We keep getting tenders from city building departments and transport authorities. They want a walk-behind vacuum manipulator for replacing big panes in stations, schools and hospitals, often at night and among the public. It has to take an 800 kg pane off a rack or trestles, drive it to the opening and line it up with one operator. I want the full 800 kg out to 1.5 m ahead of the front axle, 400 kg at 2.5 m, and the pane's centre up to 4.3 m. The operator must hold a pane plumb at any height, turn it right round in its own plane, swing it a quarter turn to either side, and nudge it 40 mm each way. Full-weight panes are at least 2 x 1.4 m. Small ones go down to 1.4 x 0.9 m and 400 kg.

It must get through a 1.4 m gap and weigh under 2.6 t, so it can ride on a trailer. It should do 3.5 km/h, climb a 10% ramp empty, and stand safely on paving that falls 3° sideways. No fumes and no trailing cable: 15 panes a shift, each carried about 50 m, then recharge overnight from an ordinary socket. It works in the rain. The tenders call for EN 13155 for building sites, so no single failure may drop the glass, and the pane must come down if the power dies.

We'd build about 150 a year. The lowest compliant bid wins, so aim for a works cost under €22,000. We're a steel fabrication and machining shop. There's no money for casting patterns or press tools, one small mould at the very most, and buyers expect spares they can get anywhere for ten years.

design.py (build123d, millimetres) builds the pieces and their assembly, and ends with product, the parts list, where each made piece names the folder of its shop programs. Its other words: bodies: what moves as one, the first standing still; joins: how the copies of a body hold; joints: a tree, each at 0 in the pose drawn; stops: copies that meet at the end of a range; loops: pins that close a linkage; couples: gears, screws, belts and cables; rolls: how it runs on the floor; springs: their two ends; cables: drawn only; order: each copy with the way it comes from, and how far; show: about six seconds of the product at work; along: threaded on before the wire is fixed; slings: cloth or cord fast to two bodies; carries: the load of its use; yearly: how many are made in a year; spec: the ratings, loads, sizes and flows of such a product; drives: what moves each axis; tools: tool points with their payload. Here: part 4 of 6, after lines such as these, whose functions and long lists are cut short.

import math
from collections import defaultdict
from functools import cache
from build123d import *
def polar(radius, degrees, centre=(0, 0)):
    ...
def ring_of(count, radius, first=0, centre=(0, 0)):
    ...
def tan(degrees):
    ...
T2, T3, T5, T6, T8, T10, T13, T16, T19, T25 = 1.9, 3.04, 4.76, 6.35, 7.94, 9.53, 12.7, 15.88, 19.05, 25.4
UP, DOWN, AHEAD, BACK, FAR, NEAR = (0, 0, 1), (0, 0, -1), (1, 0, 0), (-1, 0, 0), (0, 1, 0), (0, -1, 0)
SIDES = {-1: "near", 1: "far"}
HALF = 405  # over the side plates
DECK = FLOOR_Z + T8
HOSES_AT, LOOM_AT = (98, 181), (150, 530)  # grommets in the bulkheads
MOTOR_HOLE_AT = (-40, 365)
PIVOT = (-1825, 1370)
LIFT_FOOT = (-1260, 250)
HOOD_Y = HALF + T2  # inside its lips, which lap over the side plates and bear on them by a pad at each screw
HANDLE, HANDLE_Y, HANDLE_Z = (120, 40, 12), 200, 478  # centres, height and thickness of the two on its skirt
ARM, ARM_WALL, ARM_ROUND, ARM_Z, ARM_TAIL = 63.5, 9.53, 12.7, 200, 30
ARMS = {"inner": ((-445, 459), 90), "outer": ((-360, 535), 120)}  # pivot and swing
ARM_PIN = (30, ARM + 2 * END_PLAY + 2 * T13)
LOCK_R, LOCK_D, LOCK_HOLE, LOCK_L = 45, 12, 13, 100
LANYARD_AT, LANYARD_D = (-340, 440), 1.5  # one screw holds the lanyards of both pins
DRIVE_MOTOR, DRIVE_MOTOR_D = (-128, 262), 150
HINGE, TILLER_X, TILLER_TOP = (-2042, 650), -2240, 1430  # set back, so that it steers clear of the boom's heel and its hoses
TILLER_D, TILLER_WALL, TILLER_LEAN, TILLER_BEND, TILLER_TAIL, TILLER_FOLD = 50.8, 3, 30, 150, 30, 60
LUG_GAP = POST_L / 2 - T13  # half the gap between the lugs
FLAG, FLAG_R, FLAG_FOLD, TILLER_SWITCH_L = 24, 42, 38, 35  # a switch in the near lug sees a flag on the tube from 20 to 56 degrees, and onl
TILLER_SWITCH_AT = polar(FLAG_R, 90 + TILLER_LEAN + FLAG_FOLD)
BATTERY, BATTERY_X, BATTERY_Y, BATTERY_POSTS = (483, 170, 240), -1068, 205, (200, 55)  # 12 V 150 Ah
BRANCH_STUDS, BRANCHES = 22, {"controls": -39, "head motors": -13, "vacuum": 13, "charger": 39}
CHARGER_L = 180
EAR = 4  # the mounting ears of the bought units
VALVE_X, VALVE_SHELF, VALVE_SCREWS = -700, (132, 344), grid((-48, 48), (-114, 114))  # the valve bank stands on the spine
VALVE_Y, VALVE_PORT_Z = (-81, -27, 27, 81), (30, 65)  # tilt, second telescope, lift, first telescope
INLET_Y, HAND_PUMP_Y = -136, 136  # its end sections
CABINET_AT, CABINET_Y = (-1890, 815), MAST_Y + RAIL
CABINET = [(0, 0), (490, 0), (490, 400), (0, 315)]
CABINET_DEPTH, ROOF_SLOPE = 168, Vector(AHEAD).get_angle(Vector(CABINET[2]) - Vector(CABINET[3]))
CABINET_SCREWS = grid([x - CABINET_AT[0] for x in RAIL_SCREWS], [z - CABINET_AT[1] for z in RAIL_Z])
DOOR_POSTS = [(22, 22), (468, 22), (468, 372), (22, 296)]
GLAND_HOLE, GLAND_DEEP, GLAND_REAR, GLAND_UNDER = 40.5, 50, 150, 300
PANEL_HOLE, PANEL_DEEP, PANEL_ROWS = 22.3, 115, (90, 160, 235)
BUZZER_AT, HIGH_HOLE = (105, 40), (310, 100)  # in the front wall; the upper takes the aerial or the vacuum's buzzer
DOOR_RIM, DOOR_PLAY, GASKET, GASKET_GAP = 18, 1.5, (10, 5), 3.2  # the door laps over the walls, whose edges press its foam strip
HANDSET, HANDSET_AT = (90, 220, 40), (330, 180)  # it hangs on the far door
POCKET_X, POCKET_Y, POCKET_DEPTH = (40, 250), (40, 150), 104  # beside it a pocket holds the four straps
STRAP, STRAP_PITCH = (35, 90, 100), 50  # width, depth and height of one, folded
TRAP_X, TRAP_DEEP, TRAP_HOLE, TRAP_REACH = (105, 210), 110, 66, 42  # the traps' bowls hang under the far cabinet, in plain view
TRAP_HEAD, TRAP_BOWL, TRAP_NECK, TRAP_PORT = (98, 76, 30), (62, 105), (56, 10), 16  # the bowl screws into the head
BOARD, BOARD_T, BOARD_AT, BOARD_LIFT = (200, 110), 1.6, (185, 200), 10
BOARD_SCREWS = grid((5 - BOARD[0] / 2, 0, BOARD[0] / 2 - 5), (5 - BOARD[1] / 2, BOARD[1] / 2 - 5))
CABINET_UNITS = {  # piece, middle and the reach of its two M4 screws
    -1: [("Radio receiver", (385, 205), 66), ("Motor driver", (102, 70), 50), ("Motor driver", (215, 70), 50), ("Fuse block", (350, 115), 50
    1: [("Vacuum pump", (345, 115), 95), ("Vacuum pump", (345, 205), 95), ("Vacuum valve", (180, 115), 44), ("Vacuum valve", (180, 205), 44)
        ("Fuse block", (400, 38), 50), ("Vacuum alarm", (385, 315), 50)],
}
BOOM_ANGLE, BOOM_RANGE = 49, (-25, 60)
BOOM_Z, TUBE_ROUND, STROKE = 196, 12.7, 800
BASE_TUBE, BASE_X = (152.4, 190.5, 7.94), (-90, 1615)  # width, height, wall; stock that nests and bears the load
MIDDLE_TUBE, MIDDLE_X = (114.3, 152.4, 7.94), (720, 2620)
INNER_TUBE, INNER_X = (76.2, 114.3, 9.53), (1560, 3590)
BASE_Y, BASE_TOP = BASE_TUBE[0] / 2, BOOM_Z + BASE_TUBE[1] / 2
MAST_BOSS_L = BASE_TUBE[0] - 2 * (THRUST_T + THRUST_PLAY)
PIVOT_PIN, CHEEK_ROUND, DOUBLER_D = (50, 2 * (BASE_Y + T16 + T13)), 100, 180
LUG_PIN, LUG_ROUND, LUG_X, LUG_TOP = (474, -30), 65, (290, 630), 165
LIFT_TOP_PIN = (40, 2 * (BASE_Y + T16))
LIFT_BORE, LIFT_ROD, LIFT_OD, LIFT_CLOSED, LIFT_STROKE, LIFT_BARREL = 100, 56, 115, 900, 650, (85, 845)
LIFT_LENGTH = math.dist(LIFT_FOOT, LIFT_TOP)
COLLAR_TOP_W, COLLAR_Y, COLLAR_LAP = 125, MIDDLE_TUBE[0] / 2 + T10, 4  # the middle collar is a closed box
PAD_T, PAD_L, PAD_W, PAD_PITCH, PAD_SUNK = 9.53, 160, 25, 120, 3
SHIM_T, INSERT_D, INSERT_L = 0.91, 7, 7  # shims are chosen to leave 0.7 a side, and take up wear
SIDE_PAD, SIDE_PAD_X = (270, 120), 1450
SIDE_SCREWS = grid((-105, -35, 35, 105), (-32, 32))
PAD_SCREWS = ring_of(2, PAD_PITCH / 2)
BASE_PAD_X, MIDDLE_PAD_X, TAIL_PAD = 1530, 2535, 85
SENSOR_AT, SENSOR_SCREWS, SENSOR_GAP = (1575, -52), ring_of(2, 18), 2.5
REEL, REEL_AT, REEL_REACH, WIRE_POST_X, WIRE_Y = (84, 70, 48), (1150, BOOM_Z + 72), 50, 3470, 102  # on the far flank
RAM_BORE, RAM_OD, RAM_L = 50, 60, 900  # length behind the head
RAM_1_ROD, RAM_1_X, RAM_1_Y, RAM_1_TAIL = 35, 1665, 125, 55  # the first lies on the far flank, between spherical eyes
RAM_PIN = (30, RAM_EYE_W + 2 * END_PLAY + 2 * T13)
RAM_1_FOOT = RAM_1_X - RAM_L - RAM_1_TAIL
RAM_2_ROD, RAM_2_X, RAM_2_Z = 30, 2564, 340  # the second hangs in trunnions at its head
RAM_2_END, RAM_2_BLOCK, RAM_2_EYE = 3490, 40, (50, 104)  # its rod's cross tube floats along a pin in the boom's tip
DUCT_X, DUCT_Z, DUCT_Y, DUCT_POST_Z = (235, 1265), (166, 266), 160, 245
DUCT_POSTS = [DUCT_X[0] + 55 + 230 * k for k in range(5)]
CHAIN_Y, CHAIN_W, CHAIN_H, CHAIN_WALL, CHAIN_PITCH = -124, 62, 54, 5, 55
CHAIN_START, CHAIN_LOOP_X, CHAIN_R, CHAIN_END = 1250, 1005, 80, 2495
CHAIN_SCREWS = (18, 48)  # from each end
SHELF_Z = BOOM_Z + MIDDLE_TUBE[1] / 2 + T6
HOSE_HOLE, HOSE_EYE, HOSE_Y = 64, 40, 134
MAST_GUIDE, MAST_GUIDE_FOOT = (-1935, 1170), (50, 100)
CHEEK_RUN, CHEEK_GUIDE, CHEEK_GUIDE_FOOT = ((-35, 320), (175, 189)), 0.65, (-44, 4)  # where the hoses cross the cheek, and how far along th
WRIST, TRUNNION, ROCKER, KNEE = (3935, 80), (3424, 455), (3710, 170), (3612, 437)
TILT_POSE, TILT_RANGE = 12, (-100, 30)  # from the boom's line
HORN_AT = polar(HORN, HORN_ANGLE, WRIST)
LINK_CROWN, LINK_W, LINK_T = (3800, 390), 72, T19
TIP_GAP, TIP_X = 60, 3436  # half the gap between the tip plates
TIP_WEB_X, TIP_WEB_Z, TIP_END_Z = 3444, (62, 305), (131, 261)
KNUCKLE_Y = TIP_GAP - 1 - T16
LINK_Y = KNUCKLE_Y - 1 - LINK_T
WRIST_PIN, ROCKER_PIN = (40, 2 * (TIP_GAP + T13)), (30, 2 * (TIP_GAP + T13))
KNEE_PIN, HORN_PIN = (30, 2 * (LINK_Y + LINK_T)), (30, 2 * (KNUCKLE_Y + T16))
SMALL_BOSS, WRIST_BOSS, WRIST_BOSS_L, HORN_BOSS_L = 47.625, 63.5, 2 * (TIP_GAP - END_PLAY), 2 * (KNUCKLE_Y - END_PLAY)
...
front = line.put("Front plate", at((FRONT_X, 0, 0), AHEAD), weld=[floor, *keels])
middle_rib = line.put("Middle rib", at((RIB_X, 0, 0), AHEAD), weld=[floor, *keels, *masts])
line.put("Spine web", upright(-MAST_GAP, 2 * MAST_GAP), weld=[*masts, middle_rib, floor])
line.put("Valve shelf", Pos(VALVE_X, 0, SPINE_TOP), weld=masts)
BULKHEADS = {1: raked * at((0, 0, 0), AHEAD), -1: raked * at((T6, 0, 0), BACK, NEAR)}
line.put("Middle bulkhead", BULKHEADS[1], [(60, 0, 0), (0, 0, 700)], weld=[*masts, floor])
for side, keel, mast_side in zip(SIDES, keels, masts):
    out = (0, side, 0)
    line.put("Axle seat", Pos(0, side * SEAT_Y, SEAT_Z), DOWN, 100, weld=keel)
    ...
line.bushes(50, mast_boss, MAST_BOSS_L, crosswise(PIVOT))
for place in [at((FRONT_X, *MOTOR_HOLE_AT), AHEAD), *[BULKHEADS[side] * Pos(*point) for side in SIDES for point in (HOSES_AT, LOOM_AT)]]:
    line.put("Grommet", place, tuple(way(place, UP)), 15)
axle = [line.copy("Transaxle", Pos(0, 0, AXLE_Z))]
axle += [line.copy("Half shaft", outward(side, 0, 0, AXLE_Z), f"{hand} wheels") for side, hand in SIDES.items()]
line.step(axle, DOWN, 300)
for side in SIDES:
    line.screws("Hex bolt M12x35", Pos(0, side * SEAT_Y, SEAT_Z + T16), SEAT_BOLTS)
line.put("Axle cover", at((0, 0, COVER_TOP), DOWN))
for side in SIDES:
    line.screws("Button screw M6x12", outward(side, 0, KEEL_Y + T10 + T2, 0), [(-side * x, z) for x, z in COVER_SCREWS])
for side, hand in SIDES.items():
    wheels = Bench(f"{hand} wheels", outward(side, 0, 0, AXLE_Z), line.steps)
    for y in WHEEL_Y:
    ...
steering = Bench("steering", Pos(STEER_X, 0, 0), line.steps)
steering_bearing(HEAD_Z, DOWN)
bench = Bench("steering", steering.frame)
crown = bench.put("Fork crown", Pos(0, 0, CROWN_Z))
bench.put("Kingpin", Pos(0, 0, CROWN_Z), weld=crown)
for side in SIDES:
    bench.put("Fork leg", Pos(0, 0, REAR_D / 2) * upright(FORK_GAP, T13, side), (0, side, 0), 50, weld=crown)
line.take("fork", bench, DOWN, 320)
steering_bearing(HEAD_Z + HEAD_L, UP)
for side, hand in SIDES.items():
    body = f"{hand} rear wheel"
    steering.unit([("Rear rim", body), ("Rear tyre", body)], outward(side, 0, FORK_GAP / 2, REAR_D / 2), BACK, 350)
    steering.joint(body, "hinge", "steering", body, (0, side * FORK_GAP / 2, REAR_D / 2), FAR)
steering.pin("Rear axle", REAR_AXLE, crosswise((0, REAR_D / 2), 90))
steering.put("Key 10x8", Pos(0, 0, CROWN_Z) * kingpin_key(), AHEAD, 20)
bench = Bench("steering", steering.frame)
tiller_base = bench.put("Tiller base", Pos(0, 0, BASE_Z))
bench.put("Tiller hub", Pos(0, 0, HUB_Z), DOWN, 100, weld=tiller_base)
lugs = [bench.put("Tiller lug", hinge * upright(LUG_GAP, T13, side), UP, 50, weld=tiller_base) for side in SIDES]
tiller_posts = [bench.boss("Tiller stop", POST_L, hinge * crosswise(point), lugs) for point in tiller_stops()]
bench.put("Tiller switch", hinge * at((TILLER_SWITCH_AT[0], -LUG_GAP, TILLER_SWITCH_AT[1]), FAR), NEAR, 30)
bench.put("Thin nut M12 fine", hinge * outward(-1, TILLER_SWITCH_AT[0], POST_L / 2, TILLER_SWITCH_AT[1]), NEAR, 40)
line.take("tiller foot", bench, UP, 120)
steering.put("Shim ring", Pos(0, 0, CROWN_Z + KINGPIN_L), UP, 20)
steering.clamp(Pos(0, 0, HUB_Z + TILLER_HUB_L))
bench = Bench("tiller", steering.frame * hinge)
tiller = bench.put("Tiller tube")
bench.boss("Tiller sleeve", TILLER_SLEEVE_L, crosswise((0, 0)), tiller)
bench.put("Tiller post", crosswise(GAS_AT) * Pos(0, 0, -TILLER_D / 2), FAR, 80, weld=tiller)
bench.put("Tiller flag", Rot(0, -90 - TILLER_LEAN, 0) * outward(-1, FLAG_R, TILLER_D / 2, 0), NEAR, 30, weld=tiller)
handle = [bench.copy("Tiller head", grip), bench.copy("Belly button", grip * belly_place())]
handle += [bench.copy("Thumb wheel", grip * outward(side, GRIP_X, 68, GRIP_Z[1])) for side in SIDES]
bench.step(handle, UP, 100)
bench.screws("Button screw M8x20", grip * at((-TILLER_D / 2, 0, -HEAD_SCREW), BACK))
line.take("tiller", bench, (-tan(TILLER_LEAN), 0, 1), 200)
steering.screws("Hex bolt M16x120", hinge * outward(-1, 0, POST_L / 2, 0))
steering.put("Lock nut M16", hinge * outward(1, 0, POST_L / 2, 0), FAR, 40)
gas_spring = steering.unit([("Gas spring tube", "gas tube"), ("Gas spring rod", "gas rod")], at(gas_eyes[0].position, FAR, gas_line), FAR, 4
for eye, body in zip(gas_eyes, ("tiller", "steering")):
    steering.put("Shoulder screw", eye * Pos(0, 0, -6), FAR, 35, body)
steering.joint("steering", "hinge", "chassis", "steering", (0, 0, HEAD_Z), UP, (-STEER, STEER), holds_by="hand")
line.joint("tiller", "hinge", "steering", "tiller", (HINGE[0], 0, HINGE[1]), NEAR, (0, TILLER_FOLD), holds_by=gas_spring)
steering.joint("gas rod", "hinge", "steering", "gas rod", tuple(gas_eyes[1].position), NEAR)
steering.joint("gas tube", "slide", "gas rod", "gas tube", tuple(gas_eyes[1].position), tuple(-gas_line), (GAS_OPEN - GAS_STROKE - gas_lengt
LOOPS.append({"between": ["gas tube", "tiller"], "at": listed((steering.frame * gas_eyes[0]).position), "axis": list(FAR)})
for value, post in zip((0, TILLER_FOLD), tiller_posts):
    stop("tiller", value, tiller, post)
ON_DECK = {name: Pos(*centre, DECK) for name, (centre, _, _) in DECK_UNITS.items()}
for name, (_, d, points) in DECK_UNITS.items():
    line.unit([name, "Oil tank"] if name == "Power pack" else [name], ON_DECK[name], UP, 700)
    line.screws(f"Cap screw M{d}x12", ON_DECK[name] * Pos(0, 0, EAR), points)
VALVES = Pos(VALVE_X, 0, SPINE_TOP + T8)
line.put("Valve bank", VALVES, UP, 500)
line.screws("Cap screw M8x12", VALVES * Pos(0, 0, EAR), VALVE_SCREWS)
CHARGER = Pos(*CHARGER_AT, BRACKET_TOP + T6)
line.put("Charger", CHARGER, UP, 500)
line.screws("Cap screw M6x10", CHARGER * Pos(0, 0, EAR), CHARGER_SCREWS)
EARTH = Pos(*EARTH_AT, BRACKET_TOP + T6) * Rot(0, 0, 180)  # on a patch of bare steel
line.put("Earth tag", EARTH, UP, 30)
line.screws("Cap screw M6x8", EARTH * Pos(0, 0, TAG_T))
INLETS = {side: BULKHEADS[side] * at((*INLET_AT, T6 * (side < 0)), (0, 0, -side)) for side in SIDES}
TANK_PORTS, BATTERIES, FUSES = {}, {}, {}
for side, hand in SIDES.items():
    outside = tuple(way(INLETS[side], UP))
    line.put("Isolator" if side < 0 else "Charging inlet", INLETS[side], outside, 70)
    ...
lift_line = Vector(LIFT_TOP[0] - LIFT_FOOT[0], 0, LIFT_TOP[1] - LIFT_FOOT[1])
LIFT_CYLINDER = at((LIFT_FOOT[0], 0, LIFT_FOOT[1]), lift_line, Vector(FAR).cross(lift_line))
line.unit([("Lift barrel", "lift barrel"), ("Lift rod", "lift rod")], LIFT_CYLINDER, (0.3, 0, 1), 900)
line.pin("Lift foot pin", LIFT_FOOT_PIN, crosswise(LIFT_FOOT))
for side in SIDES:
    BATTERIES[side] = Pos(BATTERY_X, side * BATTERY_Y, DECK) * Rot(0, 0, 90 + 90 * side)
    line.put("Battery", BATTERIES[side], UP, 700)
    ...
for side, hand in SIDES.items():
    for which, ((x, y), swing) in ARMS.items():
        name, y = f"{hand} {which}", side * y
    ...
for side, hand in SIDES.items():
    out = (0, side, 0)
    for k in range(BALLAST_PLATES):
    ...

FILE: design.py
# Cabinets are fitted out on the bench and screwed to the mast's rails
CABINETS = {side: at((CABINET_AT[0], side * CABINET_Y, CABINET_AT[1]), NEAR) for side in SIDES}


def in_cabinet(side, x, y, deep, axis=UP):
    """A place in the cabinet, deep from its back; the far one is the mirror image."""
    return CABINETS[side] * at((x, y, -side * deep), (axis[0], axis[1], -side * axis[2]))


for side, hand in SIDES.items():
    out = (0, side, 0)
    bench = Bench("chassis")
    cabinet = bench.put(f"{hand.title()} cabinet", CABINETS[side])
    ridge = (Vector(CABINET[2]) + Vector(CABINET[3])) / 2 - Vector(0, T3 / 2 / polar(1, ROOF_SLOPE)[0], side * T3)
    bench.put("Cabinet roof", CABINETS[side] * Pos(ridge) * Rot(0, 0, ROOF_SLOPE) * Rot(-90 * side, 0, 0) * Pos(0, 0, -T3 / 2), out, 200, weld=cabinet)
    if side > 0:
        for x in TRAP_X:
            bench.unit(["Water trap", "Trap bowl"], in_cabinet(side, x, T3, TRAP_DEEP, FAR), [(0, 0, 140), (0, 200, 0)])
            bench.screws("Cap screw M4x10", in_cabinet(side, x, 0, TRAP_DEEP, NEAR), ring_of(2, TRAP_REACH))
    for piece, centre, reach in CABINET_UNITS[side]:
        nuts = [bench.copy("Clinch nut M4", in_cabinet(side, *point, 0, DOWN)) for point in unit_screws(centre, reach)]
        bench.step(nuts, (0, -side, 0), 10)
        JOINS.extend([nut, cabinet, "press"] for nut in nuts)
        bench.put(piece, in_cabinet(side, *centre, T3), out, 200)
        bench.screws("Cap screw M4x10", in_cabinet(side, *centre, T3 + EAR), ring_of(2, reach))
    fronts = [(piece, in_cabinet(side, 0, y, PANEL_DEEP, BACK)) for piece, y in zip(("Battery meter", "Key switch", "Stop button") if side < 0 else ("Vacuum gauge", "Vacuum gauge", "Alarm lamp"), PANEL_ROWS)]
    fronts.append(("Aerial" if side < 0 else "Buzzer", in_cabinet(side, CABINET[1][0], *HIGH_HOLE, AHEAD)))
    if side < 0:
        fronts.append(("Buzzer", in_cabinet(side, CABINET[1][0], *BUZZER_AT, AHEAD)))
        board = in_cabinet(side, *BOARD_AT, T3 + BOARD_LIFT)
        bench.step([bench.copy("Standoff", board * Pos(*point, -BOARD_LIFT)) for point in BOARD_SCREWS], out, 20)
        bench.put("Control board", board, out, 200)
        bench.screws("Button screw M3x6", board * Pos(0, 0, BOARD_T), BOARD_SCREWS)
    for place in (in_cabinet(side, 0, GLAND_REAR, GLAND_DEEP, BACK), in_cabinet(side, GLAND_UNDER, 0, GLAND_DEEP, NEAR)):
        bench.put("Gland", place, tuple(way(place, UP)), 20)
        bench.put("Gland nut", place * Pos(0, 0, -T3 - 6), [tuple(way(place, DOWN) * 20), (0, side * 200, 0)])
    for piece, place in fronts:
        bench.put(piece, place, tuple(way(place, UP)), 60)
        bench.put("Panel nut", place * Pos(0, 0, -T3 - 5), tuple(way(place, DOWN)), 42)
    for point in DOOR_POSTS:
        bench.put("Door post", in_cabinet(side, *point, T3), out, 200)
        bench.screws("Button screw M6x12", in_cabinet(side, *point, 0, DOWN))
    line.take(f"{hand} cabinet", bench, out, 300)
    for point in CABINET_SCREWS:
        line.screws("Cap screw M8x12", in_cabinet(side, *point, T3))
    face = CABINET_DEPTH + GASKET_GAP + T2
    bench = Bench("chassis", CABINETS[side] * Pos(0, 0, -side * face))
    door = bench.put("Cabinet door" if side < 0 else "Far door")
    if side > 0:
        pocket = bench.put("Strap pocket", Pos(0, 0, -POCKET_DEPTH), DOWN, 30, weld=door)
    bench.put("Door gasket", Pos(0, 0, T2 if side > 0 else -T2 - GASKET[1]), (0, 0, side), 30, glue=door)
    line.take(f"{hand} door", bench, out, 50)
    for point in DOOR_POSTS:
        line.screws("Button screw M6x12", in_cabinet(side, *point, face))
line.put("Handset", in_cabinet(1, *HANDSET_AT, face) * Rot(0, 0, 180), FAR, 50, magnet=door)
for k in range(4):
    line.put("Strap", in_cabinet(1, sum(POCKET_X) / 2 + (k - 1.5) * STRAP_PITCH, POCKET_Y[0] + T2, face + (POCKET_DEPTH - T2) / 2, FAR), [(0, 0, 120), (0, 120, 0)], rests=pocket)

# Base boom
BOOM = Pos(PIVOT[0], 0, PIVOT[1]) * Rot(0, -BOOM_ANGLE, 0)
boom, middle, inner = (Bench(body, BOOM, line.steps) for body in ("boom", "middle", "inner"))
RAM_1, RAM_2 = at((RAM_1_X, RAM_1_Y, BOOM_Z), AHEAD, DOWN), at((RAM_2_X, 0, RAM_2_Z), AHEAD, FAR)
RAM_1_PINS = [Pos(x, RAM_1_Y, BOOM_Z) for x in (RAM_1_FOOT, MIDDLE_PAD_X)]


def weld_ears(bench, ear, pin, seat):
    for z in (-RAM_PIN[1] / 2, RAM_PIN[1] / 2 - T13):
        bench.put(ear, pin * Pos(0, 0, z), FAR, 50, weld=seat)


def tail_pads(bench, places):
    for place in places:
        for piece, z in (("Pad shim", 0), ("Tail pad", SHIM_T)):
            bench.put(piece, place * Pos(0, 0, z), tuple(way(place, UP)), 30)
        bench.screws("Countersunk screw M6x16", place * Pos(0, 0, SHIM_T + PAD_T - PAD_SUNK), PAD_SCREWS)


def mouth_pads(bench, piece, tube, places, screws, bolt="Hex bolt M6x22", collar=T6):
    for place in places:
        back, (shim, travel) = place * Pos(0, 0, -tube[2] - SHIM_T), ("Side shim", 320) if piece == "Side pad" else ("Pad shim", 190)
        aside = Bench(bench.body, bench.frame * back)
        pad = aside.put(piece, Pos(0, 0, -PAD_T))
        inserts = [aside.copy("Pad insert", Pos(*point)) for point in screws]
        aside.step(inserts, UP, 15)
        JOINS.extend([insert, pad, "press"] for insert in inserts)
        bench.put(shim, back, AHEAD, travel)
        bench.take(pad.lower(), aside, AHEAD, travel)
        bench.screws(bolt, place * Pos(0, 0, collar), screws)


def telescope_valve(bench, place):
    bench.put("Telescope valve", place, tuple(way(place, FAR)), 100)
    bench.screws("Cap screw M6x55", place * RAM_PAD * Pos(0, 0, VALVE_GRIP), RAM_PAD_SCREWS)


def trunnion_pins(bench, point, y):
    for side in SIDES:
        place = outward(side, point[0], y, point[1])
        bench.put("Trunnion pin", place, (0, side, 0), 60)
        bench.screws("Hex bolt M8x20", place * Pos(0, 0, 10), TRUNNION_BOLTS)


bench = Bench("boom", BOOM)
base_tube = bench.put("Base tube")
bench.put("Boom end", at((BASE_X[0] - T6, 0, BOOM_Z), AHEAD), BACK, 30, weld=base_tube)
bench.put("Lifting eye", upright(-T19 / 2, T19), UP, 50, weld=base_tube)
for side in SIDES:
    out = (0, side, 0)
    cheek = bench.put("Cheek", upright(BASE_Y, T16, side), out, 50, weld=base_tube)
    bench.put("Doubler", upright(BASE_Y + T16, T13, side), out, 50, weld=cheek)
    bench.put("Lift lug", upright(BASE_Y, T16, side), out, 50, weld=base_tube)
    start, end = (Vector(x, side * HOSE_Y, z) for x, z in CHEEK_RUN)
    hose_guide(bench, "Cheek guide", start + (end - start) * CHEEK_GUIDE, (end - start).cross(Vector(FAR)), side, cheek)
collars = {}
for come in (UP, DOWN, NEAR, FAR):
    piece, x = ("Base collar top", BASE_PAD_X) if come[2] else ("Base collar side", SIDE_PAD_X)
    collars[come] = bench.put(piece, faces_of(BASE_TUBE, x)[come], come, 50, weld=base_tube)
bench.put("Collar strap", faces_of(BASE_TUBE, SIDE_PAD_X + 40, T6)[NEAR] * Pos(0, -62), NEAR, 50, weld=collars[NEAR])
weld_ears(bench, "Cylinder ear", RAM_1_PINS[0], bench.put("Cylinder saddle", faces_of(BASE_TUBE, RAM_1_FOOT)[FAR], FAR, 50, weld=base_tube))
for x in DUCT_POSTS:
    bench.put("Duct post", outward(-1, x, BASE_Y, DUCT_POST_Z), NEAR, 50, weld=base_tube)
for side in SIDES:
    line.put("Thrust washer", outward(side, PIVOT[0], MAST_BOSS_L / 2, PIVOT[1]), (0, side, 0), 20, "boom")
line.take("base boom", bench, UP, 400)
boom.pin("Pivot pin", PIVOT_PIN, crosswise((0, 0)))
boom.pin("Lift top pin", LIFT_TOP_PIN, crosswise(LUG_PIN, 90))

# Middle section: it slides in on its tail pads, then the mouth pads go into the gap
bench = Bench("middle", BOOM)
middle_tube = bench.put("Middle tube")
collars = [bench.put("Middle collar", faces_of(MIDDLE_TUBE, MIDDLE_PAD_X)[come], come, 50, weld=middle_tube) for come in (UP, DOWN)]
near, far = (bench.put("Middle collar side", upright(MIDDLE_TUBE[0] / 2, T10, side), (0, side, 0), 50, weld=[middle_tube, *collars]) for side in SIDES)
weld_ears(bench, "Rod ear", RAM_1_PINS[1], far)
bench.put("Chain shelf", Pos(0, 0, SHELF_Z - T6), NEAR, 50, weld=near)
bench.put("Coil eye", at((COIL_EYE_X, *COIL_AT), AHEAD), NEAR, 50, weld=near)
tail_pads(bench, pad_places(MIDDLE_TUBE, MIDDLE_X[0] + TAIL_PAD, MIDDLE_TUBE))
middle.take("middle section", bench, AHEAD, 900)
mouth_pads(boom, "Mouth pad", BASE_TUBE, pad_places(BASE_TUBE, BASE_PAD_X, MIDDLE_TUBE)[:4], PAD_SCREWS)
mouth_pads(boom, "Side pad", BASE_TUBE, side_pad_places(), SIDE_SCREWS)
SENSOR = faces_of(BASE_TUBE, SENSOR_AT[0], T6)[DOWN] * Pos(0, -SENSOR_AT[1])
boom.put("Boom switch", SENSOR, DOWN, 50)
boom.screws("Cap screw M6x20", SENSOR * Pos(0, 0, 14), SENSOR_SCREWS)
boom.unit(["First telescope barrel", ("First telescope rod", "middle")], RAM_1, FAR, 150)
for bench, pin in zip((boom, middle), RAM_1_PINS):
    bench.pin("Cylinder pin", RAM_PIN, pin * Rot(0, 0, 90))
telescope_valve(boom, RAM_1)
boom.put("Boom reel", reel_place(), FAR, 150)
boom.screws("Cap screw M4x10", reel_place() * Pos(0, 0, EAR), ring_of(2, REEL_REACH))

# Inner section with the boom's tip
bench = Bench("inner", BOOM)
inner_tube = bench.put("Inner tube")
webs = [bench.put(piece, at((x, 0, 0), AHEAD), AHEAD, 200, weld=inner_tube) for piece, x in (("Tip web", TIP_WEB_X), ("Tip end", INNER_X[1]))]
near, far = (bench.put("Tip plate", upright(TIP_GAP, T13, side), (0, side, 0), 50, weld=webs) for side in SIDES)
bench.put("Coil ear", at((COIL_ROD[1], *COIL_AT), AHEAD), NEAR, 50, weld=near)
bench.put("Wire post", outward(1, WIRE_POST_X, TIP_GAP + T13, REEL_AT[1]), FAR, 50, weld=far)
tail_pads(bench, pad_places(INNER_TUBE, INNER_X[0] + TAIL_PAD, INNER_TUBE))
inner.take("inner section", bench, AHEAD, 900)
mouth_pads(middle, "Mouth pad", MIDDLE_TUBE, pad_places(MIDDLE_TUBE, MIDDLE_PAD_X, INNER_TUBE), PAD_SCREWS, "Hex bolt M6x25", T10)
middle.unit(["Telescope barrel", ("Telescope rod", "inner")], RAM_2, UP, 250)
trunnion_pins(middle, (RAM_2_X, RAM_2_Z), COLLAR_Y)
inner.pin("Rocker pin", ROCKER_PIN, crosswise((RAM_2_END, RAM_2_Z)))
telescope_valve(middle, RAM_2)
inner.screws("Button screw M6x12", outward(1, WIRE_POST_X, WIRE_Y, REEL_AT[1]))
inner.put("Coil rod", at((COIL_ROD[0], *COIL_AT), AHEAD), BACK, 1400)
inner.screws("Button screw M6x16", at((COIL_ROD[1] + T6, *COIL_AT), AHEAD))

# Duct and chain
bench = Bench("boom", BOOM)
duct = bench.put("Hose duct")
for x in CHAIN_SCREWS:
    bench.put("Clinch nut M6", at((CHAIN_START - x, CHAIN_Y, DUCT_Z[1] - T2), DOWN), DOWN, 10, press=duct)
boom.take("duct", bench, NEAR, 120)
boom.screws("Button screw M6x12", outward(-1, 0, DUCT_Y, DUCT_POST_Z), [(x, 0) for x in DUCT_POSTS])
chain = boom.put("Cable chain", at((0, CHAIN_Y, 0), NEAR), NEAR, 120)
for bench, x, z in ((boom, CHAIN_START, DUCT_Z[1]), (middle, CHAIN_END, SHELF_Z)):
    bench.screws("Countersunk screw M6x12", Pos(x, CHAIN_Y, z + CHAIN_WALL), [(-back, 0) for back in CHAIN_SCREWS], path=[(0, 0, 75), (0, -150, 0)])

# Rocker, tilt cylinder and links
bench = Bench("rocker", BOOM)
rocker = bench.put("Rocker", upright(-T19 / 2, T19))
bench.bushes(30, bench.boss("Rocker boss", WRIST_BOSS_L, crosswise(ROCKER), rocker), WRIST_BOSS_L, crosswise(ROCKER))
bench.put("Bush 30x20", crosswise(KNEE) * Pos(0, 0, -10), FAR, 30, press=rocker)
inner.take("rocker", bench, UP, 300)
inner.pin("Rocker pin", ROCKER_PIN, crosswise(ROCKER, 180))
tilt_line = Vector(KNEE[0] - TRUNNION[0], 0, KNEE[1] - TRUNNION[1])
TILT_CYLINDER = at((TRUNNION[0], 0, TRUNNION[1]), tilt_line.cross(Vector(FAR)), tilt_line)
inner.unit([("Tilt barrel", "tilt barrel"), ("Tilt rod", "tilt rod")], TILT_CYLINDER, UP, 200)
inner.put("Tilt valve", TILT_CYLINDER, UP, 100, "tilt barrel")
inner.screws("Cap screw M6x55", TILT_CYLINDER * TILT_PAD * Pos(0, 0, VALVE_GRIP), TILT_PAD_SCREWS, "tilt barrel")
trunnion_pins(inner, TRUNNION, TIP_GAP + T13)
bench = Bench("link", BOOM)
link = bench.put("Link", upright(LINK_Y, LINK_T, -1))
link_boss = bench.boss("Link boss", HORN_BOSS_L, crosswise(HORN_AT), link)
bench.put("Link", upright(LINK_Y, LINK_T, 1), FAR, 50, weld=link_boss)
bench.bushes(30, link_boss, HORN_BOSS_L, crosswise(HORN_AT))
inner.take("links", bench, UP, 300)
inner.pin("Knee pin", KNEE_PIN, crosswise(KNEE), "link")

line.joint("lift", "hinge", "chassis", "boom", (PIVOT[0], 0, PIVOT[1]), NEAR, [angle - BOOM_ANGLE for angle in BOOM_RANGE])
line.joint("lift barrel", "hinge", "chassis", "lift barrel", (LIFT_FOOT[0], 0, LIFT_FOOT[1]), NEAR)
lift_travel = (LIFT_CLOSED - LIFT_LENGTH, LIFT_CLOSED + LIFT_STROKE - LIFT_LENGTH)
line.joint("lift rod", "slide", "lift barrel", "lift rod", (LIFT_FOOT[0], 0, LIFT_FOOT[1]), tuple(lift_line.normalized()), lift_travel)
for k, (on, moves, x, ram) in enumerate((("boom", "middle", BASE_X[1], "First telescope"), ("middle", "inner", MIDDLE_X[1], "Telescope")), 1):
    boom.joint(f"telescope {k}", "slide", on, moves, (x, 0, BOOM_Z), AHEAD, (-STROKE, 0))
    for value in (-STROKE, 0):
        stop(f"telescope {k}", value, f"{ram} rod-1", f"{ram} barrel-1")
boom.joint("tilt", "hinge", "inner", "knuckle", (WRIST[0], 0, WRIST[1]), NEAR, [angle - TILT_POSE for angle in TILT_RANGE])
boom.joint("link", "hinge", "knuckle", "link", (HORN_AT[0], 0, HORN_AT[1]), NEAR)
boom.joint("rocker", "hinge", "inner", "rocker", (ROCKER[0], 0, ROCKER[1]), NEAR)
boom.joint("tilt barrel", "hinge", "inner", "tilt barrel", (TRUNNION[0], 0, TRUNNION[1]), NEAR)
tilt_travel = (TILT_CLOSED - TILT_LENGTH, TILT_CLOSED + TILT_STROKE - TILT_LENGTH)
boom.joint("tilt rod", "slide", "tilt barrel", "tilt rod", (TRUNNION[0], 0, TRUNNION[1]), tuple(tilt_line.normalized()), tilt_travel)
LOOPS += [{"between": between, "at": listed(spot(BOOM, x, 0, z)), "axis": list(FAR)} for between, (x, z) in ((["lift rod", "boom"], LUG_PIN), (["rocker", "link"], KNEE), (["tilt rod", "link"], KNEE))]

# Knuckle
KNUCKLE = BOOM * Pos(WRIST[0], 0, WRIST[1]) * Rot(0, -TILT_POSE, 0)
HEAD = KNUCKLE * Pos(0, 0, -HEAD_DROP)
yoke, carriage, frame = (Bench(body, HEAD, line.steps) for body in ("yoke", "carriage", "frame"))
swing, wrist = Pos(SWING_X, 0, 0), crosswise((0, HEAD_DROP))
bench = Bench("knuckle", HEAD)
swing_boss = bench.put("Swing boss", swing * Pos(0, 0, -SWING_BOSS_L / 2))
sectors = [bench.put(piece, swing * Pos(0, 0, z), come, 50, weld=swing_boss) for piece, z, come in (("Knuckle floor", 1 - YOKE_GAP, DOWN), ("Swing sector", SECTOR_Z, UP))]
sides = [bench.put("Knuckle side", Pos(0, 0, HEAD_DROP) * upright(KNUCKLE_Y, T16, side), BACK, 200, weld=sectors) for side in SIDES]
bench.bushes(40, bench.boss("Wrist boss", WRIST_BOSS_L, wrist, sides), WRIST_BOSS_L, wrist)
bench.bushes(50, swing_boss, SWING_BOSS_L, swing)
for end in (UP, DOWN):
    bench.put("Thrust washer", swing * at((0, 0, end[2] * SWING_BOSS_L / 2), end), end, 20, "yoke")
yoke.take("knuckle", bench, AHEAD, 300)
inner.pin("Wrist pin", WRIST_PIN, crosswise(WRIST, 180))
inner.pin("Horn pin", HORN_PIN, crosswise(HORN_AT, TILT_POSE - 60), "knuckle")

# Yoke, with its locking bolt, the bolt's blocker and switches, and the shift jack
bench = Bench("yoke", HEAD)
bottom = bench.put("Yoke bottom", Pos(0, 0, -YOKE_TOP))
cheeks = [bench.put("Yoke cheek", upright(CHEEK_Y, T10, side), UP, 50, weld=bottom) for side in SIDES]
guides = [crosswise((GUIDE_X, z)) for z in (-GUIDE_Z, GUIDE_Z)]
guide_bosses = [bench.boss("Guide boss", GUIDE_BOSS_L, guide, cheeks) for guide in guides]
_, lock_tab = (bench.put(piece, Pos(0, 0, z), BACK, 100, weld=cheeks) for piece, z in (("Switch tab", SWITCH_TAB_Z), ("Lock tab", TAB_Z)))
top = bench.put("Yoke top", Pos(0, 0, YOKE_GAP), UP, 50, weld=cheeks)

swing_stop = bench.put("Swing stop", Pos(SWING_X + SWING_STOP_R, 0, TAB_Z), UP, 60, weld=[top, lock_tab])
bench.put("Blocker post", at((BLOCKER_X, 0, BLOCKER_Z), AHEAD), UP, 50, weld=top)
for guide, boss in zip(guides, guide_bosses):
    bench.bushes(40, boss, GUIDE_BOSS_L, guide)
bench.put("Swing switch", Pos(SWING_X + INDEX_R, 0, BOLT_TIP - BOLT_GAP), [(0, 0, -35), (0, 120, 0)])
bench.put("Thin nut M12 fine", at((SWING_X + INDEX_R, 0, SWITCH_TAB_Z), DOWN), [(0, 0, -35), (0, 120, 0)])
yoke.take("yoke", bench, AHEAD, 300)
yoke.pin("Swing pin", SWING_PIN, swing * Rot(0, 0, 180))
index = Pos(SWING_X + INDEX_R, 0, YOKE_TOP)
plunger_body, plunger = yoke.unit(["Plunger body", ("Plunger", "plunger")], index, UP, 120)
yoke.screws("Cap screw M8x25", index * Pos(0, 0, 10), PLUNGER_SCREWS)
BLOCKER = at((BLOCKER_X, 0, BLOCKER_Z), BACK)
blocker_body, blocker = yoke.unit(["Blocker body", ("Blocker pin", "blocker")], BLOCKER, [(-40, 0, 0), (0, 0, 150)])
yoke.screws("Cap screw M6x12", BLOCKER * Pos(0, 0, EAR), BLOCKER_SCREWS)
yoke.put("Swing switch", Pos(SWING_X + SWING_SWITCH_R, 0, -YOKE_GAP - 1), DOWN, 40)
yoke.put("Thin nut M12 fine", at((SWING_X + SWING_SWITCH_R, 0, -YOKE_TOP), DOWN), DOWN, 40)
PLUMB = at((PLUMB_X, 0, -YOKE_TOP), DOWN)
yoke.put("Plumb switch", PLUMB, DOWN, 50)
yoke.screws("Cap screw M6x16", PLUMB * Pos(0, 0, EAR), PLUMB_SCREWS)
JACK_PLACE = Pos(*JACK_AT, YOKE_TOP)
yoke.unit(["Jack gearbox", "Jack motor", ("Jack screw", "carriage")], JACK_PLACE, UP, 100)
yoke.screws("Cap screw M8x20", JACK_PLACE * Pos(0, 0, 8), JACK_BOLTS)

# Carriage with slewing ring, gear motor and vacuum swivel
PLATE, FACE, RING = (at((x, 0, 0), AHEAD) for x in (CARRIAGE_X, CARRIAGE_X + T19, RING_X))
GEARBOX = PLATE * Pos(0, -PINION_DROP)
bench = Bench("carriage", HEAD)
plate = bench.put("Carriage plate", PLATE)
ears = [bench.put("Carriage ear", upright(EAR_Y, T16, side), BACK, 50, weld=plate) for side in SIDES]
bench.put("Jack lug", upright(JACK_LUG_Y, T25), BACK, 50, weld=plate)
for place in (FACE, FACE * at((0, 0, GUARD_H), DOWN, BACK)):
    bench.put("Gear guard", place, AHEAD, 60, weld=plate)
bench.unit(["Worm gearbox", "Rotation motor", ("Gearbox output", "pinion")], GEARBOX, BACK, 50)
bench.screws("Countersunk screw M8x30", GEARBOX * Pos(0, 0, T19), GEARBOX_BOLTS)
bench.unit(["Slewing inner ring", ("Slewing outer ring", "frame")], RING, AHEAD, 80)
bench.screws("Cap screw M12x40", PLATE * Rot(180, 0, 0), INNER_BOLTS)
bench.unit(["Union housing", ("Union rotor", "frame")], FACE, AHEAD, 100)
bench.screws("Cap screw M6x20", FACE * Pos(0, 0, 8), UNION_SCREWS)
carriage.take("carriage", bench, AHEAD, 300)
for guide in guides:
    carriage.pin("Guide rod", GUIDE_ROD, guide)
carriage.screws("Hex bolt M12x40", outward(1, JACK_AT[0], JACK_LUG_Y + T25, JACK_Z))
bench = Bench("pinion", HEAD * GEARBOX)
bench.put("Pinion shaft")
bench.put("Key 8x7", pinion_key(), AHEAD, 20)
carriage.take("pinion", bench, AHEAD, 200)
hub_end = GEARBOX * at((0, 0, -(GEARBOX_W + GEARBOX_HUB) / 2), DOWN)
carriage.put("Small pin cap", hub_end, BACK, 20, "pinion")
carriage.screws("Countersunk screw M8x20", hub_end * Pos(0, 0, T8), body="pinion")

# Cup frame, bolted to the slewing ring; then the cups on their sprung stems, each with a cock that shuts it off
FRAME = at((FRAME_X, 0, 0), AHEAD)
bench = Bench("frame", HEAD)
plate = bench.put("Frame plate", FRAME)
rails = [bench.put("Frame rail", at((TUBES_X, side * RAIL_Y, 0), AHEAD, UP), AHEAD, 100, weld=plate) for side in SIDES]
ties = [bench.put("Frame tie", at((TUBES_X, 0, end * z), AHEAD), AHEAD, 100, weld=rails) for z in TIE_Z for end in (-1, 1)]
for side, rail, inner_tie, end_tie in zip(SIDES, rails, ties, ties[-2:]):
    for seat, point, pull in ((rail, (TUBES_X + ARM / 2, side * RAIL_Y, 0), FAR), (inner_tie, (TUBES_X + TIE / 2, 0, side * TIE_Z[0]), UP), (end_tie, (TUBES_X + TIE / 2, 0, side * TIE_Z[-1]), UP)):
        bench.put("Strap eye", at(point, Vector(pull).cross(Vector(AHEAD)), pull) * Pos(0, 0, -T10 / 2), AHEAD, 50, weld=seat)
CUPS, stubs = [], []
for side, rail in zip(SIDES, rails):
    for end in (UP, DOWN):
        bench.put("Tube cap", at((TUBES_X, side * RAIL_Y, end[2] * RAIL_HALF), end), end, 30, weld=rail)
    for z in CUP_Z:
        stubs.append(bench.put("Cup arm", at((TUBES_X, 0, z), AHEAD, (0, side, 0)), AHEAD, 100, weld=rail))
        CUPS.append((side, z, bench.boss("Stem sleeve", STEM_SLEEVE_L, at((TUBES_X, side * CUP_Y, z), AHEAD), stubs[-1])))
for (side, z, _), stub in zip(CUPS, stubs):
    bench.put("Tube plug", outward(side, TUBES_X, STUB_END, z), (0, side, 0), 30, press=stub)
frame.take("frame", bench, AHEAD, 200)
frame.screws("Cap screw M12x35", FRAME * Pos(0, 0, T16), OUTER_BOLTS)
frame.screws("Cap screw M8x25", FRAME * Pos(0, 0, T16), [DRIVE_PIN])
for side in SIDES:
    frame.put("Manifold", FRAME * Pos(side * MANIFOLD_Y, 0, T16), AHEAD, 100)
    frame.screws("Cap screw M6x35", FRAME * Pos(side * MANIFOLD_Y, 0, T16 + 26), MANIFOLD_SCREWS)
CUP_OUTLET, ELBOWS = at((0, CUP_PORT, DISC_BOSS[1]), DOWN, FAR), []
CUP_ELBOW = CUP_OUTLET * Pos(0, 0, COCK_SEAL + COCK_L - COCK_THREAD)
COCK = CUP_ELBOW * at((0, 0, -COCK_L / 2), FAR, UP)
for k, (side, z, sleeve) in enumerate(CUPS, 1):
    body, inward = f"cup {k}", -math.copysign(1, z)
    cup = at((CUP_X, side * CUP_Y, z), AHEAD, (0, inward, 0))
    stem = frame.put("Cup stem", cup * at((0, 0, 0), DOWN), BACK, 100, body)
    spring = frame.put("Cup spring", cup * Pos(0, 0, -CUP_TRAVEL), AHEAD, 50)
    bench = Bench(body, HEAD * cup)
    disc = bench.put("Cup disc")
    bench.steps.append({"put": [bench.copy("Cup seal", Location())], "in_place": "poured"})  # vulcanised on in the mould
    JOINS.append([f"Cup seal-{k}", disc, "overmould"])
    bench.put("Sealing ring", CUP_OUTLET, DOWN, 20)
    cock_body, cock = bench.unit(["Cock body", ("Cock handle", f"cock {k}")], COCK, DOWN, 20)
    bench.put("Elbow", CUP_ELBOW, DOWN, 20)
    ELBOWS.append(bench.frame * CUP_ELBOW)
    frame.take(body, bench, AHEAD, 60)
    frame.joint(body, "slide", "frame", body, (CUP_X, side * CUP_Y, z), BACK, (0, CUP_TRAVEL))
    bench.joint(f"cock {k}", "hinge", body, f"cock {k}", tuple(COCK.position), tuple(way(COCK, DOWN)), (0, 90), holds_by=[cock, cock_body])
    stop(body, 0, stem, sleeve)
    stop(body, CUP_TRAVEL, disc, sleeve)
    SPRINGS.append({"copy": spring, "from": ["frame", listed(spot(HEAD * cup, 0, 0, -CUP_TRAVEL))], "to": [body, listed(spot(HEAD * cup, 0, 0, DISC_BOSS[1]))]})

yoke.joint("blocker", "slide", "yoke", "blocker", (BLOCKER_X, 0, BLOCKER_Z), BACK, (0, BLOCKER_STROKE))
yoke.joint("plunger", "slide", "yoke", "plunger", (SWING_X + INDEX_R, 0, YOKE_GAP), UP, (0, PLUNGER_TRAVEL), after={"blocker": BLOCKER_STROKE}, holds_by="hand")  # its own spring throws it home
yoke.joint("swing", "hinge", "knuckle", "yoke", (SWING_X, 0, 0), UP, (-SWING, SWING), after={"blocker": BLOCKER_STROKE, "plunger": PLUNGER_TRAVEL}, holds_by=[plunger, sectors[1]])
yoke.joint("shift", "slide", "yoke", "carriage", (GUIDE_X, 0, 0), FAR, (-SHIFT, SHIFT))
yoke.joint("rotation", "hinge", "carriage", "frame", (RING_X, 0, 0), AHEAD)
yoke.joint("pinion", "hinge", "carriage", "pinion", (CARRIAGE_X, 0, -PINION_DROP), AHEAD)
for share in (0, 1):
    stop("blocker", share * BLOCKER_STROKE, blocker, blocker_body)
    stop("plunger", share * PLUNGER_TRAVEL, plunger, plunger_body)
for end, ear in zip((1, -1), ears):
    stop("swing", end * SWING, swing_stop, sectors[1])
    stop("shift", end * SHIFT, ear, guide_bosses[0])

# The hood closes the chassis last
bench = Bench("chassis")
hood = bench.put("Hood")
for side, hand in SIDES.items():
    bevel = bench.put(f"{hand.title()} hood bevel", weld=hood)
    lip = bench.put("Hood lip", upright(HOOD_Y, T2, side), (0, side, 0), 50, weld=[bevel, hood])
    for x, z in hood_screws():
        bench.put("Hood pad", outward(side, x, HALF, z), (0, -side, 0), 20, weld=lip)
for side in SIDES:
    bench.put("Handle", handle_place(side), AHEAD, 30)
    bench.screws("Button screw M6x12", handle_place(side) * at((0, 0, -T2), DOWN), ring_of(2, HANDLE[0] / 2))
line.take("hood", bench, [(0, 0, 28), (150, 0, 0), (1350, 0, 450)])
for side in SIDES:
    line.screws("Button screw M6x12", outward(side, 0, HOOD_Y + T2, 0), [(-side * x, z) for x, z in hood_screws()])

# Hoses and cables
CABLES = []
HOSE, RED, BLUE, CLEAR_TUBE, GREY = "black rubber", "red plastic", "#2436c8 plastic", "#e4e8ea plastic", "dark grey plastic"


def on(body, frame=Location()):
    """Gives corners of a line that lie on this body: (body, point, radius of the bend there)."""
    return lambda x, y, z, radius=None: (body, spot(frame, x, y, z), radius)


def route(radius, *corners):
    """Points and directions of a line that is bent at each corner."""
    ways = [(b[1] - a[1]).normalized() for a, b in zip(corners, corners[1:])]
    through = [(corners[0][0], corners[0][1], ways[0])]
    for (body, point, own), a, b in zip(corners[1:], ways, ways[1:]):
        r, half = own or radius, a.get_angle(b) / 2
        through.append((body, point - a * r * tan(half), a))
        if half > 30:
            through.append((body, point + (b - a).normalized() * r * (1 / polar(1, half)[0] - 1), (a + b).normalized()))
        through.append((body, point + b * r * tan(half), b))
    through.append((corners[-1][0], corners[-1][1], ways[-1]))
    return [this for this, following in zip(through, through[1:]) if (following[1] - this[1]).length > 2] + through[-1:]


def flow(*points):
    """A line that flows through the inner points; the first and the last only lead it."""
    return [(b[0], b[1], ((c[1] - b[1]).normalized() + (b[1] - a[1]).normalized()).normalized()) for a, b, c in zip(points, points[1:], points[2:])]


def coil(body, frame, start, end, first, radius, turns, hand=1):
    """A helix that starts on the side first; a negative hand winds it left."""
    axis = Plane(start, x_dir=first, z_dir=Vector(end) - Vector(start))
    length, steps = math.dist(start, end), 4 * turns
    helix = [(frame * axis.location * Rot(0, 0, 90 * hand * k), length * k / steps) for k in range(steps + 1)]
    return [(body, spot(place, radius, 0, z), way(place, (0, 2 * math.pi * radius * turns * hand, length)).normalized()) for place, z in helix]


def cable(d, finish, *parts):
    CABLES.append({"d": d, "finish": finish, "through": [[body, listed(point), listed(direction)] for part in parts for body, point, direction in part]})


def hop(d, finish, start, end, height, *between):
    """From one upright terminal to another, under the hood."""
    cable(d, finish, route(3.2 * d, C(*start), C(*start[:2], height), *[C(*point) for point in between], C(*end[:2], between[-1][2] if between else height), C(*end)))


C, B, M, I = on("chassis"), on("boom", BOOM), on("middle", BOOM), on("inner", BOOM)
K, Y, R, F = (on(body, HEAD) for body in ("knuckle", "yoke", "carriage", "frame"))


def bundle(side, row, column, first=0, last=None):
    """The corners of one lane: through the bulkhead, up behind the mast, through both guides round the pivot, along the duct and through the chain."""
    y, low, (x, z) = -side * CHAIN_Y, chain_line()[0][1], MAST_GUIDE
    middle_line = [C(-1000, side * BUNDLE_Y, BUNDLE_Z), C(-1835, side * BUNDLE_Y, BUNDLE_Z, 70), C(-1835, side * BUNDLE_Y, 650, 150), C(x, y, 800, 150), C(x, y, z - 70), C(x, y, z + 60, 100),
                   C(-2110, y - side * 8, 1385, 150), *[B(x, side * HOSE_Y, z, r) for (x, z), r in zip(CHEEK_RUN, (100, 150))],
                   *[B(CHAIN_START + 80, y, z, (low - DUCT_LANE_Z) / 2) for z in (DUCT_LANE_Z, low)], *[B(x, y, z, r) for x, z, r in chain_line()[1:3]],
                   M(chain_line()[3][0], y, *chain_line()[3][1:]), M(CHAIN_END + 90, y, chain_line()[4][1])]
    flat = [Vector(point.X, point.Z) for _, point, _ in middle_line]
    turns = [0, *[math.copysign(1, (b - a).cross(c - b).Z) for a, b, c in zip(flat, flat[1:], flat[2:])], 0]
    beside = shifted([tuple(point) for point in flat], row * LANE)
    return [(body, Vector(x, point.Y + column * LANE, z), r and r - turn * row * LANE) for (body, point, r), (x, z), turn in zip(middle_line, beside, turns)][first:last]


def valve_port(section, port):
    return [on("chassis", VALVES)(x, VALVE_Y[section], VALVE_PORT_Z[port]) for x in (-58, -110)]


# Oil: pump and return, and a pair of hoses to each cylinder
pack = on("chassis", ON_DECK["Power pack"])
for y in (-16, 16):
    cable(OIL, HOSE, route(OIL_BEND, pack(-30, y, 180), pack(-30, y, 238), C(VALVE_X + 38, y, DECK + 238)))
for port, hand in enumerate((-1, 1)):
    block_face = on("lift barrel", LIFT_CYLINDER)
    cable(OIL, HOSE, route(OIL_BEND, *valve_port(2, port), C(-960, 16 * hand, 440 + 30 * port, 150), block_face(200, 16 * hand, LIFT_BARREL[0] + 130, 90), block_face(105, 16 * hand, LIFT_BARREL[0] + 130)))
    ram = on("boom", BOOM * RAM_1)
    cable(OIL, HOSE, route(OIL_BEND, *valve_port(3, port), *bundle(1, -port, 0, 0, 9), ram(13 * hand, 12, -1300, 150), *[ram(13 * hand, RAM_OD / 2 + 32, z - RAM_L, 150) for z in (-160, 10)]))
    ram, lane, over = on("middle", BOOM * RAM_2), bundle(-1, -port, 1), RAM_OD / 2 + 34 + 2 * OIL_BEND
    cable(OIL, HOSE, route(OIL_BEND, *valve_port(1, port), *lane, M(CHAIN_END + 90, CHAIN_Y + LANE, 415 + 14 * port), M(2150, -80, 415 + 14 * port, 200), ram(13 * hand, over, -680, 200),
                           *[ram(13 * hand, y, z - RAM_L) for y, z in ((over, -75), (RAM_OD / 2 + 32, -75), (RAM_OD / 2 + 32, 10))]))
    valve, (x, y), lane = on("tilt barrel", BOOM * TILT_CYLINDER), TILT_PORTS[port], bundle(-1, -port, 0)
    sag = [(2798, -150, 270), (2883, -168, 190), (2919, -172, 67), (2965, -172, -33)]
    rise = [[(3177, -172, -58), (3271, -172, 26), (3353, -168, 132), (3453, -140, 237), (3500, -115, 364), (3478, -105, 490), (3420, -50, 592)],
            [(3177, -186, -72), (3302, -182, 91), (3315, -150, 227), (3298, -110, 367), (3300, -80, 495), (3268, -42, 580)]][port]
    ends = [valve(x + 50, y, TILT_PORT_Z), valve(x + 12, y, TILT_PORT_Z)]
    cable(OIL, HOSE, route(OIL_BEND, *valve_port(0, port), *lane), flow(lane[-1], *[M(u - 8 * port, v - 14 * port, w - 8 * port) for u, v, w in sag], *[I(*point) for point in rise], ends[0]), route(OIL_BEND, *ends))

# Supply: batteries in series, fuse, isolator, contactor; power pack, traction controller and the four branch fuses
post = {side: [tuple(spot(BATTERIES[side], side * end * BATTERY_POSTS[0], BATTERY_POSTS[1], BATTERY[2] + 12)) for end in (1, -1)] for side in SIDES}
fuse = [tuple(spot(FUSES[-1], x, 0, 38)) for x in (-31, 31)]
branch = {name: [tuple(spot(FUSES[1], end * BRANCH_STUDS, y, 34)) for end in (1, -1)] for name, y in BRANCHES.items()}
contactor = [tuple(spot(ON_DECK["Contactor"], x, 0, 107)) for x in (-20, 20)]
pump = [tuple(spot(ON_DECK["Power pack"], x, -200, 192)) for x in (-20, 20)]
controller = [tuple(spot(ON_DECK["Traction controller"], x, -32, 68)) for x in (-52, -26, 0, 26, 52)]
isolator, inlet = on("chassis", INLETS[-1]), on("chassis", INLETS[1])
hop(POWER, HOSE, post[-1][1], post[1][1], 530)
hop(POWER, RED, post[-1][0], fuse[0], 495)
cable(POWER, RED, route(40, C(*fuse[1]), C(*fuse[1][:2], 690), isolator(0, 12, -140), isolator(0, 12, -52)))
cable(POWER, RED, route(40, isolator(0, -12, -52), isolator(0, -12, -110), C(-1100, -300, 560), C(*contactor[0][:2], 500), C(*contactor[0])))
hop(POWER, RED, contactor[1], pump[0], 400)
hop(POWER, RED, contactor[1], controller[0], 585)
hop(LEAD, RED, contactor[0], branch["controls"][0], 545)
hop(LEAD, RED, contactor[1], branch["head motors"][0], 562)
hop(LEAD, RED, fuse[1], branch["charger"][0], 590)
hop(LEAD, RED, fuse[0], branch["vacuum"][0], 605)
cable(WIRE, RED, route(20, C(*branch["vacuum"][1]), C(*branch["vacuum"][1][:2], 620), C(-1130, -120, 660), isolator(14, 0, -110), isolator(14, 0, -52)))
hop(POWER, HOSE, post[1][0], controller[1], 500)
hop(POWER, HOSE, controller[1], pump[1], 480, (-530, controller[1][1], 480))
signal = tuple(spot(ON_DECK["Traction controller"], 15, 28, 70))
for k, (start, (y, z)) in enumerate(zip([*controller[2:], signal], ring_of(4, 10, 45, MOTOR_HOLE_AT))):
    (d, finish), x, high = (LEAD, GREY) if start == signal else (POWER, "orange plastic"), -555 + 14 * k, 460 - 13 * k
    cable(d, finish, route(40, C(*start), C(*start[:2], high), C(x, start[1], high), C(x, y - 10, high), C(-370, y, z, 60), C(DRIVE_MOTOR[0] - 35, y, z)))
charger, tag = on("chassis", CHARGER), on("chassis", EARTH)
cable(LEAD, GREY, route(40, inlet(0, 0, -36), inlet(0, 0, -120), C(-1200, 370, 480), charger(-280, 22, 125), charger(-CHARGER_L / 2, 22, 125)))
cable(WIRE, "#9ac82e plastic", route(16, inlet(0, 12, -36), inlet(0, 12, -100), C(-1200, 355, 470), tag(50, 0, 240), tag(50, 0, 3), tag(18, 0, 3)))
for y, finish, end, high in ((-12, RED, branch["charger"][1], 540), (-26, HOSE, post[1][0], 470)):
    cable(WIRE, finish, route(25, charger(-CHARGER_L / 2, y, 125), charger(-210, y, 125), charger(-280, y, high - CHARGER.position.Z), C(*end[:2], high), C(*end)))


# Cabinets: each lead leaves by a gland
def within(side):
    return lambda x, y, deep, radius=None: ("chassis", in_cabinet(side, x, y, deep).position, radius)


def terminal(side, unit, shift=0):
    piece, (x, y), _ = CABINET_UNITS[side][unit]
    return x + shift, y, T3 + {"Radio receiver": 52, "Motor driver": 48, "Fuse block": 46, "Vacuum alarm": 58, "Vacuum valve": 72, "Vacuum pump": 112, "Vacuum switch": 60}[piece]


def board_pad(name):
    return BOARD_AT[0] + BOARD_PLUGS[name][0], BOARD_AT[1] + BOARD_PLUGS[name][1], T3 + BOARD_LIFT + BOARD_T + 8


def from_terminal(side, point):
    return [within(side)(*point), within(side)(*point[:2], max(point[2] + 62, 100))]

def under_gland(side, point, lane):
    """From a terminal down through the cabinet's floor and forward through the bulkhead; lane None is the gland's middle."""
    dx, dy = (0, 0) if lane is None else polar(10.5, lane)
    hole = BULKHEADS[side] * at((*LOOM_AT, T6 / 2), (0, 0, side))
    inside, centre = within(side), hole.position + Vector(0, side * dy, -dx)
    return [*from_terminal(side, point), inside(GLAND_UNDER + dx, 95, 105 + dy), inside(GLAND_UNDER + dx, 40, GLAND_DEEP + dy), inside(GLAND_UNDER + dx, -80, GLAND_DEEP + dy), C(*(centre - way(hole, UP) * 70)), C(*(centre + way(hole, UP) * 70))]


def rear_gland(side, point, lane, out=60):
    dz, dy = (0, 0) if lane is None else polar(10.5, lane)
    return [*from_terminal(side, point), *[within(side)(x, GLAND_REAR + dz, GLAND_DEEP + dy) for x in (50, -out)]]


def link(side, d, finish, a, b, over=0):
    high = max(a[2], b[2], over) + 4 * d + 6
    cable(d, finish, route(3.2 * d, *[within(side)(*point) for point in (a, (*a[:2], high), (*b[:2], high), b)]))


def to_panel(side, finish, start, row):
    y = PANEL_ROWS[row]
    cable(WIRE, finish, route(16, *[within(side)(*point) for point in (start, (*start[:2], PANEL_DEEP), (70, y, PANEL_DEEP), (42, y, PANEL_DEEP))]))


def to_front(side, start, hole):
    end = CABINET[1][0] - 42
    cable(WIRE, GREY, route(16, *from_terminal(side, start), *[within(side)(*point) for point in ((end - 70, hole[0] + 30, hole[1] + 45), (end - 28, *hole), (end, *hole))]))


def valve_plug(x, y):
    return tuple(spot(VALVES, x, y, 170))


# Near cabinet: the board and the two motor drivers
for lane, d, finish, start, end, high in [
    (0, LEAD, RED, terminal(-1, 3, 28), branch["controls"][1], 600),
    (60, LEAD, HOSE, terminal(-1, 3, 16), post[1][0], 560),
    (None, LEAD, RED, terminal(-1, 3, -24), branch["head motors"][1], 615),
    (120, LEAD, GREY, board_pad("valves"), valve_plug(-62, VALVE_Y[0]), 580),
    (170, WIRE, GREY, board_pad("contactor"), tuple(spot(ON_DECK["Contactor"], 0, 18, 95)), 570),
    (215, WIRE, GREY, board_pad("traction"), tuple(spot(ON_DECK["Traction controller"], -15, 28, 70)), 600),
]:
    cable(d, finish, route(3.1 * d, *under_gland(-1, start, lane), C(-1130, -130 + (lane or 0) / 8, high + 50), C(*end[:2], high), C(*end)))
cable(WIRE, GREY, route(20, *under_gland(-1, board_pad("pressure"), 305), C(-1290, -110, 620), *[on("lift barrel", LIFT_CYLINDER)(80, y, LIFT_BARREL[0] + 150) for y in (-95, -35)]))
cable(WIRE, GREY, route(20, *under_gland(-1, board_pad("charger"), 260), C(-1100, -80, 700), C(-800, 340, 660), charger(-250, 11, 95), charger(-CHARGER_L / 2, 11, 95)))
over = VALVES.position.Z + 195
for x in (-62, 62):
    for a, b in zip(VALVE_Y, VALVE_Y[1:]):
        hop(WIRE, GREY, valve_plug(x, a + 6), valve_plug(x, b - 6), over)
hop(WIRE, GREY, valve_plug(-62, VALVE_Y[0] - 6), valve_plug(62, VALVE_Y[0] - 6), over)
hop(WIRE, GREY, valve_plug(-56, VALVE_Y[0]), valve_plug(0, INLET_Y), over + 10)
hop(WIRE, GREY, valve_plug(62, VALVE_Y[0]), tuple(spot(ON_DECK["Power pack"], 35, 0, 180)), over + 10)
link(-1, LEAD, RED, terminal(-1, 3, 6), board_pad("supply"))
link(-1, WIRE, GREY, terminal(-1, 0), board_pad("radio"))
link(-1, WIRE, GREY, terminal(-1, 0, 20), board_pad("release"), over=64)
for unit in (1, 2):
    link(-1, LEAD, RED, terminal(-1, 3, -12), terminal(-1, unit, 20))
    link(-1, WIRE, GREY, board_pad("drivers"), terminal(-1, unit))
for row, start in enumerate((terminal(-1, 3), board_pad("key"), board_pad("stop"))):
    to_panel(-1, GREY, start, row)
to_front(-1, board_pad("buzzer"), BUZZER_AT)
to_front(-1, terminal(-1, 0, -30), HIGH_HOLE)

# Far cabinet: two vacuum circuits and their alarm, on a supply of their own. Each runs from the cups past its switch and gauge to the trap, and then to the valve
across = [C(-2005, y, 945) for y in (-100, 100)]
cable(LEAD, GREY, route(25, *rear_gland(-1, board_pad("vacuum"), 180, 75), *across, *rear_gland(1, terminal(1, 2, 12), 180, 75)[::-1]))
cable(WIRE, RED, route(20, *under_gland(1, terminal(1, 6, 28), 0), C(-1150, 130, 680), C(-1150, -130, 680), isolator(-14, 0, -110), isolator(-14, 0, -52)))
cable(WIRE, HOSE, route(20, *under_gland(1, terminal(1, 6, 16), 180), C(*post[1][0][:2], 580), C(*post[1][0])))
link(1, WIRE, GREY, terminal(1, 2, 4), terminal(1, 3, 12))
link(1, WIRE, RED, terminal(1, 6, 4), terminal(1, 7, 28), over=T3 + 112)
for circuit in (0, 1):
    link(1, WIRE, RED, terminal(1, 6, -8 - 12 * circuit), terminal(1, 2 + circuit, -14))
    link(1, WIRE, GREY, terminal(1, 2 + circuit, 16), terminal(1, 4 + circuit))
    link(1, WIRE, GREY, terminal(1, 4 + circuit, 6), terminal(1, 7, 10 * circuit))
    link(1, WIRE, GREY, terminal(1, 2 + circuit, 20), terminal(1, circuit, 66))
    link(1, AIR, BLUE, terminal(1, 2 + circuit), terminal(1, circuit, 36))
    for hand, end, high in ((-1, terminal(1, 4 + circuit, 14), 135), (1, terminal(1, 2 + circuit, -20), 120)):
        x = TRAP_X[circuit] + hand * TRAP_PORT
        cable(AIR, BLUE, route(25, *[within(1)(*point) for point in ((x, T3 + TRAP_HEAD[2] + 10, TRAP_DEEP), (x, 72, TRAP_DEEP), (*end[:2], high), end)]))
    to_panel(1, BLUE, terminal(1, 4 + circuit, -6), circuit)
    tank, side = on("chassis", TANK_PORTS[2 * circuit - 1]), 2 * circuit - 1
    run = [C(-1250, 230, 600), C(-850, 230, 630), C(-600, side * 300, 600)]
    cable(AIR, BLUE, route(25, *under_gland(1, terminal(1, 2 + circuit, 8), 90 + 180 * circuit), *run, tank(280, 0, ELBOW_MOUTH[2]), tank(*ELBOW_MOUTH)))
to_panel(1, GREY, terminal(1, 7, -12), 2)
to_front(1, terminal(1, 7, -26), HIGH_HOLE)

# Lanyards of the stabilizers' lock pins
for side, hand in SIDES.items():
    (u, v), z = LANYARD_AT, ARM_Z + ARM_PIN[1] / 2
    for which, loop in (("inner", [(u - 40, v - 14, z + 3), (u - 185, v - 14, z + 16), (u - 190, v + 45, z + 22)]), ("outer", [(u + 40, v + 10, z + 3), (u + 40, v + 150, z + 16), (u - 45, v + 150, z + 22)])):
        (x, y), lock = ARMS[which][0], on(f"{hand} {which} lock")
        corners = [C(a, side * b, c) for a, b, c in [(u + math.copysign(4, loop[0][0] - u), v, z + 1), *loop]]
        cable(LANYARD_D, "steel", route(15, *corners, lock(x - LOCK_R, side * (y + LOCK_D / 2), z + 22)))

# Tiller: in a slack loop down to its hinge, where it moves least, and up along the tube
T, knee = on("tiller"), HINGE[1] + (HINGE[0] - TILLER_X) / tan(TILLER_LEAN)
cable(LEAD, HOSE, route(30, *rear_gland(-1, board_pad("tiller"), 120, 95), C(-1985, -210, HINGE[1], 40), T(HINGE[0] + 20, -80, HINGE[1] + 45),
                        T(HINGE[0] - 45, -36, HINGE[1] + 100, 60), T(TILLER_X, -32, knee, 150), T(TILLER_X, -36, TILLER_TOP - 100, 150), T(TILLER_X, -42, TILLER_TOP)))
S, (x, z), tail = on("steering", Pos(HINGE[0], 0, HINGE[1])), TILLER_SWITCH_AT, -LUG_GAP - TILLER_SWITCH_L
cable(WIRE, HOSE, route(16, S(x, tail, z), S(x, tail - 32, z), T(HINGE[0] - 75, -42, HINGE[1] + 120, 60), T(TILLER_X - 10, -36, knee, 150), T(TILLER_X - 10, -36, TILLER_TOP - 100, 150), T(TILLER_X - 10, -42, TILLER_TOP)))

# Up the boom: boom switch and reel, whose wire runs to the tip
switch = on("boom", BOOM * SENSOR)
cable(WIRE, GREY, route(20, *rear_gland(-1, board_pad("boom"), 240), *bundle(-1, -1, -1.2, 4, 9), B(CHAIN_START + 70, CHAIN_Y - 1.2 * LANE, DUCT_LANE_Z - LANE, 60), B(CHAIN_START + 130, CHAIN_Y - LANE, 85, 60), switch(-120, 0, 7, 60), switch(-28, 0, 7)))
reel = [B(REEL_AT[0] + x, WIRE_Y, REEL_AT[1] + z) for x, z in ((-600, 20), (-REEL[0] / 2, 20), (REEL[0] / 2, 0))]
cable(WIRE, GREY, route(20, *rear_gland(-1, board_pad("reel"), 60, 85), C(-1990, -60, 1012), C(-1975, 90, 1012), *bundle(1, 1, 0, 4, 9), *reel[:2]))
cable(1, "steel", route(5, reel[2], I(WIRE_POST_X - 6, WIRE_Y, REEL_AT[1])))
